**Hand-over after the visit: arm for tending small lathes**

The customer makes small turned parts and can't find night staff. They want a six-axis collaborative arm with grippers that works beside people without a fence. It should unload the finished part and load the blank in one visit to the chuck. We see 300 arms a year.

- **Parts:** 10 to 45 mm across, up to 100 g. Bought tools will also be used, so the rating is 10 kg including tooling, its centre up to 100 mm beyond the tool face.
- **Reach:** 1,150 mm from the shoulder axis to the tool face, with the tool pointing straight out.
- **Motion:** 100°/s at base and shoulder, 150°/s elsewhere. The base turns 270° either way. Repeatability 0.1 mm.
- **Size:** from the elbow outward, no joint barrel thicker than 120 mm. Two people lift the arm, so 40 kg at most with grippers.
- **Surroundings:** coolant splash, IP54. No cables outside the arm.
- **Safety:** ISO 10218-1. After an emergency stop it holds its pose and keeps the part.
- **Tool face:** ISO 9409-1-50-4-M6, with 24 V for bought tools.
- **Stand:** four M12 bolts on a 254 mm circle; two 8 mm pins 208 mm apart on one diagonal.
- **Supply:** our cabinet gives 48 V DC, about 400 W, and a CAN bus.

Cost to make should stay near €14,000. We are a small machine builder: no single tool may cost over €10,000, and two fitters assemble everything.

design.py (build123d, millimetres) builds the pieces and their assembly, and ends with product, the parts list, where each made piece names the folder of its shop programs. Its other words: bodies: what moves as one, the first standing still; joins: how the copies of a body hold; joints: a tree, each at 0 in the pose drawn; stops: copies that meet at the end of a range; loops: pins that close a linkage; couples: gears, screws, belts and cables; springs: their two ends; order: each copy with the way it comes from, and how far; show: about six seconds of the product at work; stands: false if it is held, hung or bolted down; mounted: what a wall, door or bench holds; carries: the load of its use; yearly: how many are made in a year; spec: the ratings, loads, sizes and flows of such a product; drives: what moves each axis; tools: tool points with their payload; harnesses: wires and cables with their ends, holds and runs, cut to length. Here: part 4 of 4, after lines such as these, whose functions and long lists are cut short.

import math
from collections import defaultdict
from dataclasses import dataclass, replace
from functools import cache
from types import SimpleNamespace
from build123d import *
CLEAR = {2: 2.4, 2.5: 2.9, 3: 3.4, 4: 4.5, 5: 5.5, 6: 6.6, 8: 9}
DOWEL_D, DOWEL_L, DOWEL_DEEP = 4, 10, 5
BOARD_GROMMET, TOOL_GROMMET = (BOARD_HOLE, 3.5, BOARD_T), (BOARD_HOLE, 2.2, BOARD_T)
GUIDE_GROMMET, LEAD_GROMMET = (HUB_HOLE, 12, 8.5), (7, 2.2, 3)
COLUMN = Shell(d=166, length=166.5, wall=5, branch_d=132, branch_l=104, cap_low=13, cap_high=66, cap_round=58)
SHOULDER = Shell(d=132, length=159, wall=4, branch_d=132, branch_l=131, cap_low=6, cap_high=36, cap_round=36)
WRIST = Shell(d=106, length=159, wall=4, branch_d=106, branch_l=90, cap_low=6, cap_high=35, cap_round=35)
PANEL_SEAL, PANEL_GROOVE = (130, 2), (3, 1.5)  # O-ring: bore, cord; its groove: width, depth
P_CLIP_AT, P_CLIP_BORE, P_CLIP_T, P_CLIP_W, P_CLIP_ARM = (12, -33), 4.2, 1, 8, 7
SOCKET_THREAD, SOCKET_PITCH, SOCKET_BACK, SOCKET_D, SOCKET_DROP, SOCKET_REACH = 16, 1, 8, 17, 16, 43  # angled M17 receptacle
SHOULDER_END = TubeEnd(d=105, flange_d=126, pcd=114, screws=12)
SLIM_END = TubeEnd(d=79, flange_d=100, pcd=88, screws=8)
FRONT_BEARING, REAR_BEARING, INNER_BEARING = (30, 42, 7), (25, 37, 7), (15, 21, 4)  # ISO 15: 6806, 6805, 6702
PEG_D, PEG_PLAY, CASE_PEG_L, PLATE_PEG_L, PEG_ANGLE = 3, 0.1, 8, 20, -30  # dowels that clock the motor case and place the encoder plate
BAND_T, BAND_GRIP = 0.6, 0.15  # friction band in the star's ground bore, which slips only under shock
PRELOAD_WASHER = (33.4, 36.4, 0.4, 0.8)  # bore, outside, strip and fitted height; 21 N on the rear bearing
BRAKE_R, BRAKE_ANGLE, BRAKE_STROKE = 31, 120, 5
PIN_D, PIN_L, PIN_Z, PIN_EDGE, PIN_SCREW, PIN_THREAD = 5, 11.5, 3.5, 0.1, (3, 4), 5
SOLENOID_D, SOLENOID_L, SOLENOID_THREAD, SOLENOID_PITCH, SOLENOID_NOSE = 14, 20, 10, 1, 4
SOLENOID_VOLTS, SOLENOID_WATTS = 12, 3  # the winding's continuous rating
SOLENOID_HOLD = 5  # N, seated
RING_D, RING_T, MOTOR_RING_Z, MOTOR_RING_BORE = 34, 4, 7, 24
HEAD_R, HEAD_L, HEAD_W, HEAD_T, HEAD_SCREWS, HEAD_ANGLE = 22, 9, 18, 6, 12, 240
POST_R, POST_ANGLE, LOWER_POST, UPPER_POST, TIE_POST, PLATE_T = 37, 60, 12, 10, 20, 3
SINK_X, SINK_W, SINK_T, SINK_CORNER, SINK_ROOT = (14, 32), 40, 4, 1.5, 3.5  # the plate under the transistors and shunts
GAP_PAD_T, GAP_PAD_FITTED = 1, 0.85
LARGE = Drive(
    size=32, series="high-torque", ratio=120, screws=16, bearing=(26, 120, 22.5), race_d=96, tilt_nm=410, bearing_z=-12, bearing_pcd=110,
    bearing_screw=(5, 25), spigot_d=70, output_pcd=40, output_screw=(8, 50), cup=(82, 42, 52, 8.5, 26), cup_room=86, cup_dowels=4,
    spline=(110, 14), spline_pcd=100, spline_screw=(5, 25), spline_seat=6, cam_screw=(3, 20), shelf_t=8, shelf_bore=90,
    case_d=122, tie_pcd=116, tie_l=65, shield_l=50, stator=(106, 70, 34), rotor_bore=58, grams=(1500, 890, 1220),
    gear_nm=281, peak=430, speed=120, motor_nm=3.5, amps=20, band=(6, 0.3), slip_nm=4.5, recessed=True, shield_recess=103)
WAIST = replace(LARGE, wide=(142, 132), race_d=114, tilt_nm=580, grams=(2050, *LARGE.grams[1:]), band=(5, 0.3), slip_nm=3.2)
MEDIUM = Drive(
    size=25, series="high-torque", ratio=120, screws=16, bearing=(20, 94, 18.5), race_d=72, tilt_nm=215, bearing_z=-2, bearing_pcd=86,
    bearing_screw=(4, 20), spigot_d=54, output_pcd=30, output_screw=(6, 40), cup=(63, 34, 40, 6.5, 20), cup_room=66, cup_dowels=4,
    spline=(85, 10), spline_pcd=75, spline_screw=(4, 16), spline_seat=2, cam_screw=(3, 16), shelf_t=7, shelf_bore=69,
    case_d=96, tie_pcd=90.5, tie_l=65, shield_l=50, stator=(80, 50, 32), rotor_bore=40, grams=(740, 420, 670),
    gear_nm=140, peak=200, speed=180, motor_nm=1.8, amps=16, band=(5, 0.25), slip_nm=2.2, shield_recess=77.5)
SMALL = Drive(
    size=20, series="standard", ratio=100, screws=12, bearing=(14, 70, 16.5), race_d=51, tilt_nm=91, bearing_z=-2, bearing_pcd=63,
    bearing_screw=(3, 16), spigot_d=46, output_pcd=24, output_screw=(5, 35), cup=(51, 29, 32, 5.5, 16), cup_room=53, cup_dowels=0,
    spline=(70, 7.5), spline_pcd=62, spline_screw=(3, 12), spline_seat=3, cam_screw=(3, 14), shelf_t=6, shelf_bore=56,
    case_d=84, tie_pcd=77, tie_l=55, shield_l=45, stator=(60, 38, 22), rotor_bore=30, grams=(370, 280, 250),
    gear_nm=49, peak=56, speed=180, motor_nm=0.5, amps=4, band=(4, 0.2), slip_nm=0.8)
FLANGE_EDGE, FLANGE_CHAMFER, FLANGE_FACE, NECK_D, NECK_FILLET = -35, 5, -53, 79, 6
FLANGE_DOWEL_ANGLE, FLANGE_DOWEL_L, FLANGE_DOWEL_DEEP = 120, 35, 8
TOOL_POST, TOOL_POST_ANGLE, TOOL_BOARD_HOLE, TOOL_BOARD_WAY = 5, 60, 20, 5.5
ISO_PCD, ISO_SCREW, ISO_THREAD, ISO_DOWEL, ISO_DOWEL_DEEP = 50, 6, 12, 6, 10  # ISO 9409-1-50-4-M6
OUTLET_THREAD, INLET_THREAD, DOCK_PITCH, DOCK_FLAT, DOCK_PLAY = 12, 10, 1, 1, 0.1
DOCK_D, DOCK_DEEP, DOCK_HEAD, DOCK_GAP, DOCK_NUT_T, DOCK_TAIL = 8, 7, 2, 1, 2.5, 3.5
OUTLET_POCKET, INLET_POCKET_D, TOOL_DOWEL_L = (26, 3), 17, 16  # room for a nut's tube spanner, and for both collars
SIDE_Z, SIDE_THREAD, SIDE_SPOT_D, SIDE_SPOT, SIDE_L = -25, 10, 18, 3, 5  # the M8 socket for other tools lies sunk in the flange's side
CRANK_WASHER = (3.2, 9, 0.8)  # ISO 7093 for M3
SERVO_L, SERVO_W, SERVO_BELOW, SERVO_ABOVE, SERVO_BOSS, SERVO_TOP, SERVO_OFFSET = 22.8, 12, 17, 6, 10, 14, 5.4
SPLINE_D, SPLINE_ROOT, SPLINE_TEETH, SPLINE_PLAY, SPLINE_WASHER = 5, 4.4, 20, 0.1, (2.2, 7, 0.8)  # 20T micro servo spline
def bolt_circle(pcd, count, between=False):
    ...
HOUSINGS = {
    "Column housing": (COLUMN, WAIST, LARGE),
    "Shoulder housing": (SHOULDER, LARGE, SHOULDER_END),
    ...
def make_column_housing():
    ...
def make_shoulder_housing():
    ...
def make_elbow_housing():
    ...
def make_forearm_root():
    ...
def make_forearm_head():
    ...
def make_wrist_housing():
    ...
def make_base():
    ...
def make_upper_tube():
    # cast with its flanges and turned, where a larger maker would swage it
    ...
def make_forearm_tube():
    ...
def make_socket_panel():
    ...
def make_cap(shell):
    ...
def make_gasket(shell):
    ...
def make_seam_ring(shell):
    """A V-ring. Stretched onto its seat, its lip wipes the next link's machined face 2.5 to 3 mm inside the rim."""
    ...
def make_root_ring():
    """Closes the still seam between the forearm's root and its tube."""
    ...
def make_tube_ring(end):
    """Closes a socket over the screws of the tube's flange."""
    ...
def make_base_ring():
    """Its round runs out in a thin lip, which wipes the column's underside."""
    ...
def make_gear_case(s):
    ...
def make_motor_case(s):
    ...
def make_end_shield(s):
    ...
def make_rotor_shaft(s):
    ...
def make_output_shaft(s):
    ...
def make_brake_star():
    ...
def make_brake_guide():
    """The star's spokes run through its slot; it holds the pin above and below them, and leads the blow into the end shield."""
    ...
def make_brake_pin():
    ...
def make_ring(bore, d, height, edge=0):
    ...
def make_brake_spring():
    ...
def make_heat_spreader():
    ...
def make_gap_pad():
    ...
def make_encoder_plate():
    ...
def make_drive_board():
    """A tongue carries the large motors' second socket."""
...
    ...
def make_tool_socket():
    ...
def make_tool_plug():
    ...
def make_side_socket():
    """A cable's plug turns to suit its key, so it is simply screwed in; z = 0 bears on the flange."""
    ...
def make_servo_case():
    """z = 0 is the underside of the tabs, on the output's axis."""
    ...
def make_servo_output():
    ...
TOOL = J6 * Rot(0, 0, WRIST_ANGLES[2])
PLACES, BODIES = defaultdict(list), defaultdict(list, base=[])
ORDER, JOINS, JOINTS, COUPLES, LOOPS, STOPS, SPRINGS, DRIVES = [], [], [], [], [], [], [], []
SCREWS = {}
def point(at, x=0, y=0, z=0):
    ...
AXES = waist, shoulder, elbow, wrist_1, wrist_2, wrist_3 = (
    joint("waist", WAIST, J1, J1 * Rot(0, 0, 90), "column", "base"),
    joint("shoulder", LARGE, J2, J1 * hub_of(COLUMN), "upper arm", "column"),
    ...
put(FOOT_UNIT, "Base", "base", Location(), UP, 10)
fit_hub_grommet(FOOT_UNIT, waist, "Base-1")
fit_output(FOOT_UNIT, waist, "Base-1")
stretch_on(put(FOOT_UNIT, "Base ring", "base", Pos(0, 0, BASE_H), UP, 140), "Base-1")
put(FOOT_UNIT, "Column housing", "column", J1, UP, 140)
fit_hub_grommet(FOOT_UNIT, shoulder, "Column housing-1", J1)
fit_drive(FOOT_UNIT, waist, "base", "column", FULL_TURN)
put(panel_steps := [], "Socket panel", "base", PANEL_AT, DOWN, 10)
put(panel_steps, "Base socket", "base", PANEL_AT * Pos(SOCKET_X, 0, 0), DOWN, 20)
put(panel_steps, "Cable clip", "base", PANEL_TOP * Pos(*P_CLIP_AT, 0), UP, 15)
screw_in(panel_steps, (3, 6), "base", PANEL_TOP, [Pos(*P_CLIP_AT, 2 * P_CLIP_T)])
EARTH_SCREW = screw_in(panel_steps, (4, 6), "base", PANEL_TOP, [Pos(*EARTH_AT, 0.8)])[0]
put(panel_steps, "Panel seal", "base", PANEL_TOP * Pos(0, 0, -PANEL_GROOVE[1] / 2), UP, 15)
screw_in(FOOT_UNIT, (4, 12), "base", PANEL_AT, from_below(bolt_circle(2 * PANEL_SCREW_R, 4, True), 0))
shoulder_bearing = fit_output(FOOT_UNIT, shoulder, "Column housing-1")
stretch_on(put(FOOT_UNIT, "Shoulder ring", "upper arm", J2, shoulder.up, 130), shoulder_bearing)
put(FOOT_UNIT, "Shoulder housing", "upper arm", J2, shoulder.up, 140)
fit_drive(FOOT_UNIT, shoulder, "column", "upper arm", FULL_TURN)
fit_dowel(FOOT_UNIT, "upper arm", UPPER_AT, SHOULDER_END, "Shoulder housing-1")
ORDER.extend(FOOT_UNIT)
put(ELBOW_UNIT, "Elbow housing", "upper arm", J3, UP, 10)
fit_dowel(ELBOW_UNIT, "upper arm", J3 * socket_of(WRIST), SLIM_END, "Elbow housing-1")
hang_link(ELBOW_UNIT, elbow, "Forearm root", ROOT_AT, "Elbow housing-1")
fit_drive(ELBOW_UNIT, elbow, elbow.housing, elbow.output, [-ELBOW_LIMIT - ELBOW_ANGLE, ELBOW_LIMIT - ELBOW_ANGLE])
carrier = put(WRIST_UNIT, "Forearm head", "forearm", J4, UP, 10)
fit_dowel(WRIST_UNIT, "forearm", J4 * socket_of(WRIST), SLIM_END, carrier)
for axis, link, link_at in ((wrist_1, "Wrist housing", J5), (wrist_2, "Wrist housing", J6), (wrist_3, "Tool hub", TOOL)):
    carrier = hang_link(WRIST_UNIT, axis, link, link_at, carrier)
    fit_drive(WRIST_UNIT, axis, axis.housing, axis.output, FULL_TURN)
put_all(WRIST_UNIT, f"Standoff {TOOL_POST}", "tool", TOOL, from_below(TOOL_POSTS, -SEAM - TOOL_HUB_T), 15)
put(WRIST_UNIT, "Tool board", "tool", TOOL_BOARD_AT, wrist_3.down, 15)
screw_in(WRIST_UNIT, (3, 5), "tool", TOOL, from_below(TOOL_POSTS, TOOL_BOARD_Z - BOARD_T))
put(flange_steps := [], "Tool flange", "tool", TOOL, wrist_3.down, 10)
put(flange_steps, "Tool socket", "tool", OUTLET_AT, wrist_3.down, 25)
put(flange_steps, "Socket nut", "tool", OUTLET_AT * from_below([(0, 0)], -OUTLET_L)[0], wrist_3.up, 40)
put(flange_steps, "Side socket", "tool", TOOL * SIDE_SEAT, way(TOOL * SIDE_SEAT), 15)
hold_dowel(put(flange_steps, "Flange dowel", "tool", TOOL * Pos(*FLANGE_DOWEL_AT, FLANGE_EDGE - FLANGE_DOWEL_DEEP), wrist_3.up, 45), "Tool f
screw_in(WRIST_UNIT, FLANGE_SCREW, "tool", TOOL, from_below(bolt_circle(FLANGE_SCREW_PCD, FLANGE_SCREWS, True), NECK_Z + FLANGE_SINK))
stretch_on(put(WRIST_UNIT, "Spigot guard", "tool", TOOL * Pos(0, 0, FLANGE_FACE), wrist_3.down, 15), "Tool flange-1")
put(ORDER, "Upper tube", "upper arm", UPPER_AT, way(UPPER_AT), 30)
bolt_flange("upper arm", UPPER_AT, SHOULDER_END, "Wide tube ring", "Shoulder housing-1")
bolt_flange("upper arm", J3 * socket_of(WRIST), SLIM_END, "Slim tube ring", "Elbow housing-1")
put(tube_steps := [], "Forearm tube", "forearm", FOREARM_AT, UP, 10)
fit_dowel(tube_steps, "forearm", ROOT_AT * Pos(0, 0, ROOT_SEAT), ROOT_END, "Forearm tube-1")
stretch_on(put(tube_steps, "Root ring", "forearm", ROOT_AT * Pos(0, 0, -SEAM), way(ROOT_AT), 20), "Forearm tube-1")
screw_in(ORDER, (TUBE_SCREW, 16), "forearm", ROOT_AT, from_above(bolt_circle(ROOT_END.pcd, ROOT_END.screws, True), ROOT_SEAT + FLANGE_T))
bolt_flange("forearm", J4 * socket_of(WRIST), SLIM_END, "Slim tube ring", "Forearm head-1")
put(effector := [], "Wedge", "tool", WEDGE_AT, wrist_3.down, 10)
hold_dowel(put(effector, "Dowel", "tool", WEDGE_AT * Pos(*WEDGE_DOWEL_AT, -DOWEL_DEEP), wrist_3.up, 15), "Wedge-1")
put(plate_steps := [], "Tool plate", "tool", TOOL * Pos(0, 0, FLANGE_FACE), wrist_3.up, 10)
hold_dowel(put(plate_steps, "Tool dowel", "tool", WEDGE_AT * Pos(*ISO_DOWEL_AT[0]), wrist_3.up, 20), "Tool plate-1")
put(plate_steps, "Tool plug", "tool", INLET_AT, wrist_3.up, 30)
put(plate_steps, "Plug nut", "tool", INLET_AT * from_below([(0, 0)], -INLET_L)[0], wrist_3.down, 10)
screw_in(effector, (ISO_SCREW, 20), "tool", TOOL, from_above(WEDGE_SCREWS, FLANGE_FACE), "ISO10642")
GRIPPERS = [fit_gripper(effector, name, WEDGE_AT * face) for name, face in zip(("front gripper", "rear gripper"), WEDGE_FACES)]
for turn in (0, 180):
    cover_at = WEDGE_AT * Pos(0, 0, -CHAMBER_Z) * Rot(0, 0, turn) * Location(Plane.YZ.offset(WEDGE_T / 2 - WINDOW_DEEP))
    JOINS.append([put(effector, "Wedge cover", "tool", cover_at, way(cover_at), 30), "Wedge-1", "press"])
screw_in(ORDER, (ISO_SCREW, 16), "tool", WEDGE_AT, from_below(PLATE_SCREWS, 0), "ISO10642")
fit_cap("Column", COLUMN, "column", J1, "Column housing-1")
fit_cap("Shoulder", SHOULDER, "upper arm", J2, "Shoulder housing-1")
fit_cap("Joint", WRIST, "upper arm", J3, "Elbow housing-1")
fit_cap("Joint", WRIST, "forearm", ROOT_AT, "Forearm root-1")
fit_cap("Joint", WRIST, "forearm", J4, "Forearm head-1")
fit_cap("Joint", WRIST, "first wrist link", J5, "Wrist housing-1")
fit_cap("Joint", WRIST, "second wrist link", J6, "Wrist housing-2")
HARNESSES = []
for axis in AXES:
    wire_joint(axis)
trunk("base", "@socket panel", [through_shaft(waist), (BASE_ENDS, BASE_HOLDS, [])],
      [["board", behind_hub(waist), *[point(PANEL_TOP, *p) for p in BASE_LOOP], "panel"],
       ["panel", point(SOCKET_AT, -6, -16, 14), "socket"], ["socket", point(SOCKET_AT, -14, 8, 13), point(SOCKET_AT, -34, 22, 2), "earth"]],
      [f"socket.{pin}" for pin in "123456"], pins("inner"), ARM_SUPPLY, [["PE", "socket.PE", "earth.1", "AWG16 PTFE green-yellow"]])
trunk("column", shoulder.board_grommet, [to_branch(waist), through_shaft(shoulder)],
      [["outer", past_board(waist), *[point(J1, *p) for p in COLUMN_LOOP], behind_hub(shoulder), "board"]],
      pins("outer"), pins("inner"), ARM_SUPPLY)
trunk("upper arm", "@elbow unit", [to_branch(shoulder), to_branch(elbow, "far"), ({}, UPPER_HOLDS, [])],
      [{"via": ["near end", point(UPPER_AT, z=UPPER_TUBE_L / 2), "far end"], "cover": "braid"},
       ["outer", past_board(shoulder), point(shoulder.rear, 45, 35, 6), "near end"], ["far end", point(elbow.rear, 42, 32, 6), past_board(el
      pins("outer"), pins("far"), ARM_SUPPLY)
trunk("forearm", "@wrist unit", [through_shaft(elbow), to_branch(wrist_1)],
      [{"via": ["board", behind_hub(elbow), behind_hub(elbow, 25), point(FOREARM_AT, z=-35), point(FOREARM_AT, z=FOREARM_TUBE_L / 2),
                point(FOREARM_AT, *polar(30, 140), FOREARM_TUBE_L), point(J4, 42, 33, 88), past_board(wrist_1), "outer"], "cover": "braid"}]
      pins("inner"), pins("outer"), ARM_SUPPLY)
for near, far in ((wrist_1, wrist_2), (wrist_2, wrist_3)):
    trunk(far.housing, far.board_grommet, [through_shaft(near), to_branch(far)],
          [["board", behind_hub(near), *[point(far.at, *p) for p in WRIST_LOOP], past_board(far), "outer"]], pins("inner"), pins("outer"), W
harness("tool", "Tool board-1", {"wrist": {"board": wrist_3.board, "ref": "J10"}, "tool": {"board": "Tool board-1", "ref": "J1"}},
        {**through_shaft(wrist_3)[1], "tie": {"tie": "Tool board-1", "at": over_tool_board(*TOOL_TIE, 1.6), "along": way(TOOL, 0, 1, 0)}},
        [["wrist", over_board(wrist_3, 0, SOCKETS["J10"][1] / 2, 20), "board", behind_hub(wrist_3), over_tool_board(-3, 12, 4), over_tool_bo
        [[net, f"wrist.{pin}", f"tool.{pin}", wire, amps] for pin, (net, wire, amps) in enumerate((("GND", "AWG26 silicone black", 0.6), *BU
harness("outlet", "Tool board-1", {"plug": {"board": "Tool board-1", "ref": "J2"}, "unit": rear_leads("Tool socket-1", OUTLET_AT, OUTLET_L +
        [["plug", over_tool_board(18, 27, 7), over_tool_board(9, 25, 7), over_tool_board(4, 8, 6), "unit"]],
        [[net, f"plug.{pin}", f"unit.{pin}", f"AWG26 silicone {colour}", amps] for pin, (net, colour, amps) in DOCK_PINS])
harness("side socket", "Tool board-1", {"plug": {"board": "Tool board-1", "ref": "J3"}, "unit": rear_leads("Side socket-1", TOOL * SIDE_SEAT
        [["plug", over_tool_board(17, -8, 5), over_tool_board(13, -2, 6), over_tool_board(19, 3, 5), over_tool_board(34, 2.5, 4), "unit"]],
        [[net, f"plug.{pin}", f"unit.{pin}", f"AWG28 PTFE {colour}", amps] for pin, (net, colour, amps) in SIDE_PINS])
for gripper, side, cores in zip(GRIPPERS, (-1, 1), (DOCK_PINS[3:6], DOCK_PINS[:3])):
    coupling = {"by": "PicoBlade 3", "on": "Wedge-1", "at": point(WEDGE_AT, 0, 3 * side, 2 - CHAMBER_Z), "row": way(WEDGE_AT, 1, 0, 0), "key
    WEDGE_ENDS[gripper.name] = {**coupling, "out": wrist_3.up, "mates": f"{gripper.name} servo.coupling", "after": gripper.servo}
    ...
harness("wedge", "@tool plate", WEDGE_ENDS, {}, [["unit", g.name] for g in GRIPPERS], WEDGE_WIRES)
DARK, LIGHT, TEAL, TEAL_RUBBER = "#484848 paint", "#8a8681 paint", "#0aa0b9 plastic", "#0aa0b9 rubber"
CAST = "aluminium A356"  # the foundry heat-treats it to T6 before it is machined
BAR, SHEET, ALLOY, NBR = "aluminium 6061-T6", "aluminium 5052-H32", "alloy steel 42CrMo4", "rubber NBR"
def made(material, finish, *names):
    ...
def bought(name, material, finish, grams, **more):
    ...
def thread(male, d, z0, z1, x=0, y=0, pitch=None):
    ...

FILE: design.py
def bearing_and_band(s):
    band = f"tolerance ring {REAR_BEARING[0]} x {REAR_BEARING[0] + 2 * BAND_T} x {s.band[0]} of {s.band[1]} strip, slips at {s.slip_nm} N m"
    bearing = f"sealed crossed roller bearing {s.bearing[0]} x {s.ring_d} x {s.bearing[2]}, race {s.race_d}, tilt {s.tilt_nm} N m, outer ring tapped, inner ring drilled through"
    taps = [thread(False, s.bearing_screw[0], s.seat_z - s.bearing_z, 0, x, y) for x, y in bolt_circle(s.ring_pcd, s.screws, True)]
    inner_g = round((0.42 if s is SMALL else 0.58) * s.grams[0])
    return {
        f"{s.bearing_name} inner": bought(bearing, "steel", "steel", inner_g),
        f"{s.bearing_name} outer": bought(bearing, "steel", "steel", s.grams[0] - inner_g, threads=taps),
        s.band_name: bought(band, "spring steel", "steel", round(0.7 * s.band[0] * s.band[1], 1), flexible=True),
    }


def drive_pieces(s):
    gear = f"strain wave reducer, {s.series} cup component set size {s.size}, {s.ratio}:1"
    motor = (f"frameless brushless motor {s.stator[0]} x {s.stator[2]}, 48 V {s.amps} A, {s.motor_nm} N m rated at {s.speed * s.ratio / 6:.0f} rpm, "
             f"{3 * s.motor_nm:.1f} N m peak, {'one winding' if s is SMALL else 'two parallel windings'}, with thermistor")
    _, gear_g, motor_g = s.grams
    return {
        **made(BAR, "aluminium", f"Gear case {s.size}", f"Motor case {s.size}", f"End shield {s.size}"),
        **made(ALLOY, "steel", f"Rotor shaft {s.size}"),
        **made("aluminium 7075-T6", "aluminium", f"Output shaft {s.size}"),
        **bearing_and_band(s),
        f"Flexspline {s.size}": bought(gear, "steel", "steel", round(0.18 * gear_g)),
        f"Circular spline {s.size}": bought(gear, "steel", "blackened steel", round(0.42 * gear_g)),
        f"Wave generator {s.size}": bought(gear, "steel", "steel", round(0.4 * gear_g)),
        f"Stator {s.size}": bought(motor, "steel", "copper", round(0.86 * motor_g)),
        f"Rotor {s.size}": bought(motor, "steel", "blackened steel", round(0.14 * motor_g)),
    }


OVER_FIXTURE, AT_FIXTURE, AT_TRAY = (2, 72, -18, 112, 2), (2, 81, -7, 132, 8), (88, 65, 3, 100, 55, 33)
CLAW_OPEN, CLAW_SHUT = 45, -20


def pose(*angles):
    return {j.name: angle for j, angle in zip(AXES, angles)}


def copies(piece, shape):
    return [at * shape for at in PLACES[piece]]


def screws(piece):
    return copies(piece, make_screw(*SCREWS[piece]))


if __name__ == "__main__":
    assembly = Compound(children=[
        *copies("Base", make_base()),  # Base
        *copies("Socket panel", make_socket_panel()),  # Socket panel
        *copies("Base socket", make_base_socket()),  # Base socket
        *copies("Cable clip", make_cable_clip()),  # Cable clip
        *copies("Panel seal", make_panel_seal()),  # Panel seal
        *copies("Board grommet", make_grommet(*BOARD_GROMMET)),  # Board grommet
        *copies("Tool grommet", make_grommet(*TOOL_GROMMET)),  # Tool grommet
        *copies("Guide grommet", make_grommet(*GUIDE_GROMMET)),  # Guide grommet
        *copies("Dowel", make_dowel(DOWEL_D, DOWEL_L)),  # Dowel
        *copies("Case dowel", make_dowel(PEG_D, CASE_PEG_L)),  # Case dowel
        *copies("Plate dowel", make_dowel(PEG_D, PLATE_PEG_L)),  # Plate dowel
        *copies("Waist bearing inner", make_output_bearing_inner(WAIST)),  # Waist bearing inner
        *copies("Waist bearing outer", make_output_bearing_outer(WAIST)),  # Waist bearing outer
        *copies("Output bearing 32 inner", make_output_bearing_inner(LARGE)),  # Output bearing 32 inner
        *copies("Output bearing 32 outer", make_output_bearing_outer(LARGE)),  # Output bearing 32 outer
        *copies("Flexspline 32", make_flexspline(LARGE)),  # Flexspline 32
        *copies("Output shaft 32", make_output_shaft(LARGE)),  # Output shaft 32
        *copies("Base ring", make_base_ring()),  # Base ring
        *copies("Column housing", make_column_housing()),  # Column housing
        *copies("Gear case 32", make_gear_case(LARGE)),  # Gear case 32
        *copies("Circular spline 32", make_circular_spline(LARGE)),  # Circular spline 32
        *copies("Rotor shaft 32", make_rotor_shaft(LARGE)),  # Rotor shaft 32
        *copies("Rotor 32", make_rotor(LARGE)),  # Rotor 32
        *copies("Bearing 6806 inner", make_bearing_ring(FRONT_BEARING, outer=False)),  # Bearing 6806 inner
        *copies("Bearing 6806 outer", make_bearing_ring(FRONT_BEARING, outer=True)),  # Bearing 6806 outer
        *copies("Bearing 6805 inner", make_bearing_ring(REAR_BEARING, outer=False)),  # Bearing 6805 inner
        *copies("Bearing 6805 outer", make_bearing_ring(REAR_BEARING, outer=True)),  # Bearing 6805 outer
        *copies("Motor case 32", make_motor_case(LARGE)),  # Motor case 32
        *copies("Stator 32", make_stator(LARGE)),  # Stator 32
        *copies("End shield 32", make_end_shield(LARGE)),  # End shield 32
        *copies("Wave generator 32", make_wave_generator(LARGE)),  # Wave generator 32
        *copies("Bearing 6702 inner", make_bearing_ring(INNER_BEARING, outer=False)),  # Bearing 6702 inner
        *copies("Bearing 6702 outer", make_bearing_ring(INNER_BEARING, outer=True)),  # Bearing 6702 outer
        *copies("Preload washer", make_wave_washer(*PRELOAD_WASHER)),  # Preload washer
        *copies("Snap ring", make_snap_ring()),  # Snap ring
        *copies("Waist friction band", make_friction_band(WAIST)),  # Waist friction band
        *copies("Friction band 32", make_friction_band(LARGE)),  # Friction band 32
        *copies("Friction band 25", make_friction_band(MEDIUM)),  # Friction band 25
        *copies("Friction band 20", make_friction_band(SMALL)),  # Friction band 20
        *copies("Brake star", make_brake_star()),  # Brake star
        *copies("Circlip", make_circlip()),  # Circlip
        *copies("Motor encoder ring", make_ring(MOTOR_RING_BORE, RING_D, RING_T, 0.3)),  # Motor encoder ring
        *copies("Standoff 12", make_post(LOWER_POST)),  # Standoff 12
        *copies("Encoder plate", make_encoder_plate()),  # Encoder plate
        *copies("Motor read head", make_read_head(2.5)),  # Motor read head
        *copies("Output read head", make_read_head(CLEAR[2.5])),  # Output read head
        *copies("Solenoid", make_solenoid()),  # Solenoid
        *copies("Solenoid plunger", make_solenoid_plunger()),  # Solenoid plunger
        *copies("Brake guide", make_brake_guide()),  # Brake guide
        *copies("Brake spring", make_brake_spring()),  # Brake spring
        *copies("Brake pin", make_brake_pin()),  # Brake pin
        *copies("Output encoder ring", make_output_encoder_ring()),  # Output encoder ring
        *copies("Standoff 10", make_post(UPPER_POST)),  # Standoff 10
        *copies("Heat spreader", make_heat_spreader()),  # Heat spreader
        *copies("Gap pad", make_gap_pad()),  # Gap pad
        *copies("Drive board", make_drive_board()),  # Drive board
        *copies("Wrist board", make_wrist_board()),  # Wrist board
        *copies("Standoff 20", make_post(TIE_POST)),  # Standoff 20
        *copies("Shoulder ring", make_seam_ring(SHOULDER)),  # Shoulder ring
        *copies("Shoulder housing", make_shoulder_housing()),  # Shoulder housing
        *copies("Upper tube", make_upper_tube()),  # Upper tube
        *copies("Wide tube ring", make_tube_ring(SHOULDER_END)),  # Wide tube ring
        *copies("Elbow housing", make_elbow_housing()),  # Elbow housing
        *copies("Slim tube ring", make_tube_ring(SLIM_END)),  # Slim tube ring
        *copies("Seam ring", make_seam_ring(WRIST)),  # Seam ring
        *copies("Forearm root", make_forearm_root()),  # Forearm root
        *copies("Output bearing 25 inner", make_output_bearing_inner(MEDIUM)),  # Output bearing 25 inner
        *copies("Output bearing 25 outer", make_output_bearing_outer(MEDIUM)),  # Output bearing 25 outer
        *copies("Flexspline 25", make_flexspline(MEDIUM)),  # Flexspline 25
        *copies("Output shaft 25", make_output_shaft(MEDIUM)),  # Output shaft 25
        *copies("Gear case 25", make_gear_case(MEDIUM)),  # Gear case 25
        *copies("Circular spline 25", make_circular_spline(MEDIUM)),  # Circular spline 25
        *copies("Rotor shaft 25", make_rotor_shaft(MEDIUM)),  # Rotor shaft 25
        *copies("Rotor 25", make_rotor(MEDIUM)),  # Rotor 25
        *copies("Motor case 25", make_motor_case(MEDIUM)),  # Motor case 25
        *copies("Stator 25", make_stator(MEDIUM)),  # Stator 25
        *copies("End shield 25", make_end_shield(MEDIUM)),  # End shield 25
        *copies("Wave generator 25", make_wave_generator(MEDIUM)),  # Wave generator 25
        *copies("Root ring", make_root_ring()),  # Root ring
        *copies("Forearm tube", make_forearm_tube()),  # Forearm tube
        *copies("Forearm head", make_forearm_head()),  # Forearm head
        *copies("Wrist housing", make_wrist_housing()),  # Wrist housing
        *copies("Output bearing 20 inner", make_output_bearing_inner(SMALL)),  # Output bearing 20 inner
        *copies("Output bearing 20 outer", make_output_bearing_outer(SMALL)),  # Output bearing 20 outer
        *copies("Flexspline 20", make_flexspline(SMALL)),  # Flexspline 20
        *copies("Output shaft 20", make_output_shaft(SMALL)),  # Output shaft 20
        *copies("Gear case 20", make_gear_case(SMALL)),  # Gear case 20
        *copies("Circular spline 20", make_circular_spline(SMALL)),  # Circular spline 20
        *copies("Rotor shaft 20", make_rotor_shaft(SMALL)),  # Rotor shaft 20
        *copies("Rotor 20", make_rotor(SMALL)),  # Rotor 20
        *copies("Motor case 20", make_motor_case(SMALL)),  # Motor case 20
        *copies("Stator 20", make_stator(SMALL)),  # Stator 20
        *copies("End shield 20", make_end_shield(SMALL)),  # End shield 20
        *copies("Wave generator 20", make_wave_generator(SMALL)),  # Wave generator 20
        *copies("Tool hub", make_tool_hub()),  # Tool hub
        *copies("Standoff 5", make_post(TOOL_POST)),  # Standoff 5
        *copies("Tool board", make_tool_board()),  # Tool board
        *copies("Tool flange", make_tool_flange()),  # Tool flange
        *copies("Tool socket", make_tool_socket()),  # Tool socket
        *copies("Socket nut", make_dock_nut(OUTLET_THREAD)),  # Socket nut
        *copies("Side socket", make_side_socket()),  # Side socket
        *copies("Spigot guard", make_spigot_guard()),  # Spigot guard
        *copies("Flange dowel", make_dowel(DOWEL_D, FLANGE_DOWEL_L)),  # Flange dowel
        *copies("Tool dowel", make_dowel(ISO_DOWEL, TOOL_DOWEL_L)),  # Tool dowel
        *copies("Tool plate", make_tool_plate()),  # Tool plate
        *copies("Tool plug", make_tool_plug()),  # Tool plug
        *copies("Plug nut", make_dock_nut(INLET_THREAD)),  # Plug nut
        *copies("Wedge", make_wedge()),  # Wedge
        *copies("Gripper disc", make_gripper_disc()),  # Gripper disc
        *copies("Gripper frame", make_gripper_frame()),  # Gripper frame
        *copies("Lead grommet", make_grommet(*LEAD_GROMMET)),  # Lead grommet
        *copies("Servo saddle", make_servo_saddle()),  # Servo saddle
        *copies("Lead cover", make_lead_cover()),  # Lead cover

        *copies("Servo case", make_servo_case()),  # Servo case
        *copies("Servo output", make_servo_output()),  # Servo output
        *copies("Palm", make_palm()),  # Palm
        *copies("Finger", make_finger()),  # Finger
        *copies("Finger pad", make_finger_pad()),  # Finger pad
        *copies("Pivot bush", make_pivot_bush()),  # Pivot bush
        *copies("Driven crank", make_crank()),  # Driven crank
        *copies("Link", make_link()),  # Link
        *copies("Crank washer", make_ring(*CRANK_WASHER)),  # Crank washer
        *copies("Lock nut", make_lock_nut()),  # Lock nut
        *copies("Idle crank", make_crank()),  # Idle crank
        *copies("Palm angle", make_palm_angle()),  # Palm angle
        *copies("Pinion", make_pinion()),  # Pinion
        *copies("Pinion washer", make_ring(*SPLINE_WASHER)),  # Pinion washer
        *copies("Wedge cover", make_wedge_cover()),  # Wedge cover
        *copies("Column gasket", make_gasket(COLUMN)),  # Column gasket
        *copies("Column cap", make_cap(COLUMN)),  # Column cap
        *copies("Shoulder gasket", make_gasket(SHOULDER)),  # Shoulder gasket
        *copies("Shoulder cap", make_cap(SHOULDER)),  # Shoulder cap
        *copies("Joint gasket", make_gasket(WRIST)),  # Joint gasket
        *copies("Joint cap", make_cap(WRIST)),  # Joint cap
        *screws("Countersunk screw M6x16"),  # Countersunk screw M6x16
        *screws("Countersunk screw M6x20"),  # Countersunk screw M6x20
        *screws("Cap screw M2x4"),  # Cap screw M2x4
        *screws("Cap screw M2x10"),  # Cap screw M2x10
        *screws("Cap screw M2.5x14"),  # Cap screw M2.5x14
        *screws("Cap screw M3x5"),  # Cap screw M3x5
        *screws("Cap screw M3x6"),  # Cap screw M3x6
        *screws("Cap screw M3x12"),  # Cap screw M3x12
        *screws("Cap screw M3x14"),  # Cap screw M3x14
        *screws("Cap screw M3x16"),  # Cap screw M3x16
        *screws("Cap screw M3x20"),  # Cap screw M3x20
        *screws("Cap screw M3x25"),  # Cap screw M3x25
        *screws("Cap screw M3x40"),  # Cap screw M3x40
        *screws("Cap screw M3x45"),  # Cap screw M3x45
        *screws("Cap screw M3x50"),  # Cap screw M3x50
        *screws("Cap screw M3x55"),  # Cap screw M3x55
        *screws("Cap screw M3x65"),  # Cap screw M3x65
        *screws("Cap screw M4x6"),  # Cap screw M4x6
        *screws("Cap screw M4x12"),  # Cap screw M4x12
        *screws("Cap screw M4x16"),  # Cap screw M4x16
        *screws("Cap screw M4x20"),  # Cap screw M4x20
        *screws("Cap screw M5x20"),  # Cap screw M5x20
        *screws("Cap screw M5x25"),  # Cap screw M5x25
        *screws("Cap screw M5x35"),  # Cap screw M5x35
        *screws("Cap screw M6x40"),  # Cap screw M6x40
        *screws("Cap screw M8x50"),  # Cap screw M8x50
        *screws("Button screw M3x10"),  # Button screw M3x10
        *screws("Button screw M3x18"),  # Button screw M3x18
    ])

SOLENOID = (f"tubular pull solenoid actuator 14 x 20, {SOLENOID_VOLTS} V {SOLENOID_WATTS} W, with leads; "
            f"pulls 1.8 N at {BRAKE_STROKE} mm on a 1 A pulse, holds {SOLENOID_HOLD} N seated at half power")
SERVO = "metal-geared micro bus servo 23 x 12, sealed to IP67, 6 V 0.8 A, 0.15 N m rated, 0.34 N m peak, ball-raced, with torque limit and heat cut-out"
product = {
    "name": "Six-axis collaborative arm with twin grippers",
    "yearly": 300,
    "pieces": {
        **made(CAST, DARK, "Base", *HOUSINGS),
        **made(CAST, LIGHT, "Upper tube", "Forearm tube"),
        **made("PC-ABS", TEAL, "Column cap", "Shoulder cap", "Joint cap"),
        **made("foam", "black rubber", "Column gasket", "Shoulder gasket", "Joint gasket"),
        **made(NBR, TEAL_RUBBER, "Base ring", "Shoulder ring", "Seam ring", "Root ring", "Wide tube ring", "Slim tube ring"),
        **drive_pieces(LARGE), **drive_pieces(MEDIUM), **drive_pieces(SMALL), **bearing_and_band(WAIST),
        **made(SHEET, "aluminium", "Socket panel", "Encoder plate"),
        **made("spring steel", "blackened steel", "Brake spring"),
        **made(ALLOY, "blackened steel", "Brake star", "Brake guide"),
        **made("tool steel O1", "blackened steel", "Brake pin"),
        **made("FR4", "green plastic", "Drive board", "Wrist board", "Tool board"),
        **made(BAR, "#c8c8c8 anodised", "Tool hub", "Heat spreader"),
        **made(BAR, "#8a8681 anodised", "Tool flange", "Wedge"),
        **made(BAR, "#2b2b2b anodised", "Tool plate"),
        **made(BAR, "#0f6fa8 anodised", "Gripper disc"),
        **made(SHEET, "#2b2b2b anodised", "Servo saddle", "Lead cover"),
        **made(NBR, "#2b2b2b rubber", "Wedge cover"),
        **made(NBR, "#8a8681 rubber", "Spigot guard"),
        **made(SHEET, "#148a14 anodised", "Gripper frame"),
        **made("aluminium 7075-T6", "#1e3cd2 anodised", "Palm angle"),
        **made(BAR, "#d2c328 anodised", "Palm"),
        **made(BAR, "#4a4a4a anodised", "Link"),
        **made(BAR, "#3cbebe anodised", "Finger"),
        "Driven crank": {"folder": "crank", "material": "aluminium 7075-T6", "finish": "#d22323 anodised"},
        "Idle crank": {"folder": "crank", "material": "aluminium 7075-T6", "finish": "#cd23c8 anodised"},
        **made("stainless steel 303", "steel", "Pinion"),
        **made("brass C360", "brass", "Pivot bush"),
        **made(NBR, "#383838 rubber", "Finger pad"),
        "Bearing 6806 inner": bought("ball bearing 6806-2RS C3", "steel", "steel", 9),
        "Bearing 6806 outer": bought("ball bearing 6806-2RS C3", "steel", "steel", 17),
        "Bearing 6805 inner": {"bought": "BEARING 6805"},
        "Bearing 6805 outer": {"bought": "BEARING 6805"},
        "Bearing 6702 inner": bought("ball bearing 6702-2RS", "steel", "steel", 1.3),
        "Bearing 6702 outer": bought("ball bearing 6702-2RS", "steel", "steel", 2.3),
        "Snap ring": bought("internal spiral retaining ring 42 x 0.8", "spring steel", "steel", 1.7, flexible=True),
        "Preload washer": bought("wave washer 33.4 x 36.4 x 0.4, free height 2", "spring steel", "steel", 0.5, flexible=True),
        "Circlip": bought("circlip DIN 471 25 x 1.2", "spring steel", "blackened steel", 2, flexible=True),
        "Motor encoder ring": bought("magnetic encoder ring 24 x 34 x 4, incremental", "steel", "black plastic", 11),
        "Output encoder ring": bought("magnetic encoder ring 15 x 34 x 7, hub with two flats, absolute", "aluminium", "black plastic", 10),
        "Motor read head": bought("incremental encoder read head 3.3 V 30 mA, SPI, with leads", "aluminium", "#6b4a32 plastic", 4,
                                  threads=[thread(False, 2.5, HEAD_T, 0, 0, side * HEAD_SCREWS / 2) for side in (-1, 1)]),
        "Output read head": bought("19 bit absolute encoder read head 3.3 V 30 mA, SPI, with leads", "aluminium", "#6b4a32 plastic", 4),
        "Solenoid": bought(SOLENOID, "steel", "zinc steel", 18,
                           threads=[thread(True, SOLENOID_THREAD, 0, -SOLENOID_NOSE, pitch=SOLENOID_PITCH)]),
        "Solenoid plunger": bought(SOLENOID, "steel", "steel", 3.4, threads=[thread(True, PIN_SCREW[0], 0, -PIN_SCREW[1])]),
        "Base socket": bought("sealed angled M17 panel receptacle, swivelling, 6 + PE, 63 V 14 A", "zinc", "chrome", 55,
                              threads=[thread(True, SOCKET_THREAD, 0, SOCKET_BACK, pitch=SOCKET_PITCH)]),
        "Tool socket": bought("sealed M8 push-in panel socket with a flat, 6 poles, 30 V 1.5 A, with leads", "brass", "chrome", 6,
                              threads=[thread(True, OUTLET_THREAD, 1 - OUTLET_L, -OUTLET_L - DOCK_TAIL, pitch=DOCK_PITCH)]),
        "Tool plug": bought("sealed M8 push-in panel plug with a flat, 6 poles, 30 V 1.5 A, with leads", "brass", "chrome", 8,
                            threads=[thread(True, INLET_THREAD, 1 - INLET_L, -INLET_L - DOCK_TAIL, pitch=DOCK_PITCH)]),
        **{name: bought(f"panel nut M{d} x {DOCK_PITCH}", "brass", "chrome", 1, threads=[thread(False, d, DOCK_NUT_T, 0, pitch=DOCK_PITCH)])
           for name, d in (("Socket nut", OUTLET_THREAD), ("Plug nut", INLET_THREAD))},
        "Side socket": bought("M8 panel socket, 8 poles, 30 V 1.5 A, sealed when unmated, with leads", "brass", "chrome", 4,
                              threads=[thread(True, SIDE_THREAD, 0, -SIDE_L, pitch=DOCK_PITCH)]),
        "Gap pad": bought(f"thermal gap pad {SINK_X[1] - SINK_X[0]} x {SINK_W} x {GAP_PAD_T}, 3 W/mK, insulating, self-adhesive", "silicone", "#8c96a0 rubber", 2),
        "Cable clip": bought(f"nylon P-clip {P_CLIP_BORE} for M3", "PA6", "black plastic", 0.4),
        "Panel seal": {"bought": f"ORING {PANEL_SEAL[0]}x{PANEL_SEAL[1]}"},
        "Servo case": bought(SERVO, "ABS", "black plastic", 12),
        "Servo output": bought(SERVO, "brass", "brass", 2, threads=[thread(False, 2, SERVO_TOP, SERVO_TOP - 6)]),
        "Crank washer": bought("large washer 3.2 x 9 x 0.8", "steel", "blackened steel", 0.4),
        "Pinion washer": bought("large washer 2.2 x 7 x 0.8", "steel", "zinc steel", 0.2),
        **{name: bought(f"split rubber strain relief grommet {hole} x {bore}", "rubber", "black rubber", 0.7)
           for name, (hole, bore, _) in (("Board grommet", BOARD_GROMMET), ("Tool grommet", TOOL_GROMMET))},
        "Guide grommet": bought("rubber grommet 14 x 12", "rubber", "black rubber", 0.7),
        "Lead grommet": bought("split rubber strain relief grommet 7 x 2.2", "rubber", "black rubber", 0.3),
        **{f"Standoff {length}": bought(f"hexagon standoff M3 x {length}, male and female", "brass", "chrome", round(0.2 * length, 1),
                                        threads=[thread(True, 3, 0, -POST_STUD[length]), thread(False, 3, length, length - POST_THREAD[length])])
           for length in POST_STUD},
        "Dowel": {"bought": f"ISO2338 {DOWEL_D}x{DOWEL_L}"},
        "Case dowel": {"bought": f"ISO2338 {PEG_D}x{CASE_PEG_L}"},
        "Plate dowel": {"bought": f"ISO2338 {PEG_D}x{PLATE_PEG_L}"},
        "Flange dowel": {"bought": f"ISO2338 {DOWEL_D}x{FLANGE_DOWEL_L}"},
        "Tool dowel": {"bought": f"ISO2338 {ISO_DOWEL}x{TOOL_DOWEL_L}"},
        "Lock nut": {"bought": "ISO10511 M3"},
        **{piece: {"bought": f"{standard} M{d}x{length}"} for piece, (standard, d, length) in SCREWS.items()},
    },
    "bodies": BODIES,
    "joins": JOINS,
    "joints": JOINTS,
    "couples": COUPLES,
    "loops": LOOPS,
    "stops": STOPS,
    "springs": SPRINGS,
    "drives": DRIVES,
    # the flange's rating, of which wedge and grippers take 1.1 kg; a claw, limited to its servo's rated torque, presses with 3 N and
    # carries parts of 0.15 kg in its hollow
    "tools": [{"on": "Tool flange-1", "at": point(TOOL, 0, 0, FLANGE_FACE), "payload_kg": 10}],
    "harnesses": HARNESSES,
    "order": ORDER,
    # tending a machine: one claw takes the finished part, the wrist turns, the other sets down the blank, and the part goes to a tray
    "show": [
        {"move": pose(*OVER_FIXTURE, 72) | {"front gripper": CLAW_OPEN, "rear gripper": CLAW_SHUT}, "seconds": 1.1},
        {"move": pose(*AT_FIXTURE), "seconds": 0.4},
        {"move": {"front gripper": CLAW_SHUT}, "seconds": 0.3},
        {"move": pose(*OVER_FIXTURE, 72 - 180), "seconds": 1.2},
        {"move": pose(*AT_FIXTURE), "seconds": 0.4},
        {"move": {"rear gripper": CLAW_OPEN}, "seconds": 0.3},
        {"move": pose(*AT_TRAY), "seconds": 1.2},
        {"move": {"front gripper": CLAW_OPEN}, "seconds": 0.3},
        {"move": {name: 0 for name in [j.name for j in AXES] + [g.name for g in GRIPPERS]}, "seconds": 1.2},
    ],
    "carries": [{"on": ["Tool flange-1"], "newtons": 100}],
    "stands": False,
    "mounted": ["Base-1"],
    "spec": {"grams": 34600, "volts": 48, "watts": 400, "ip": 54, "mates": [["Tool flange-1", f"PCD {ISO_PCD}"]]},
}
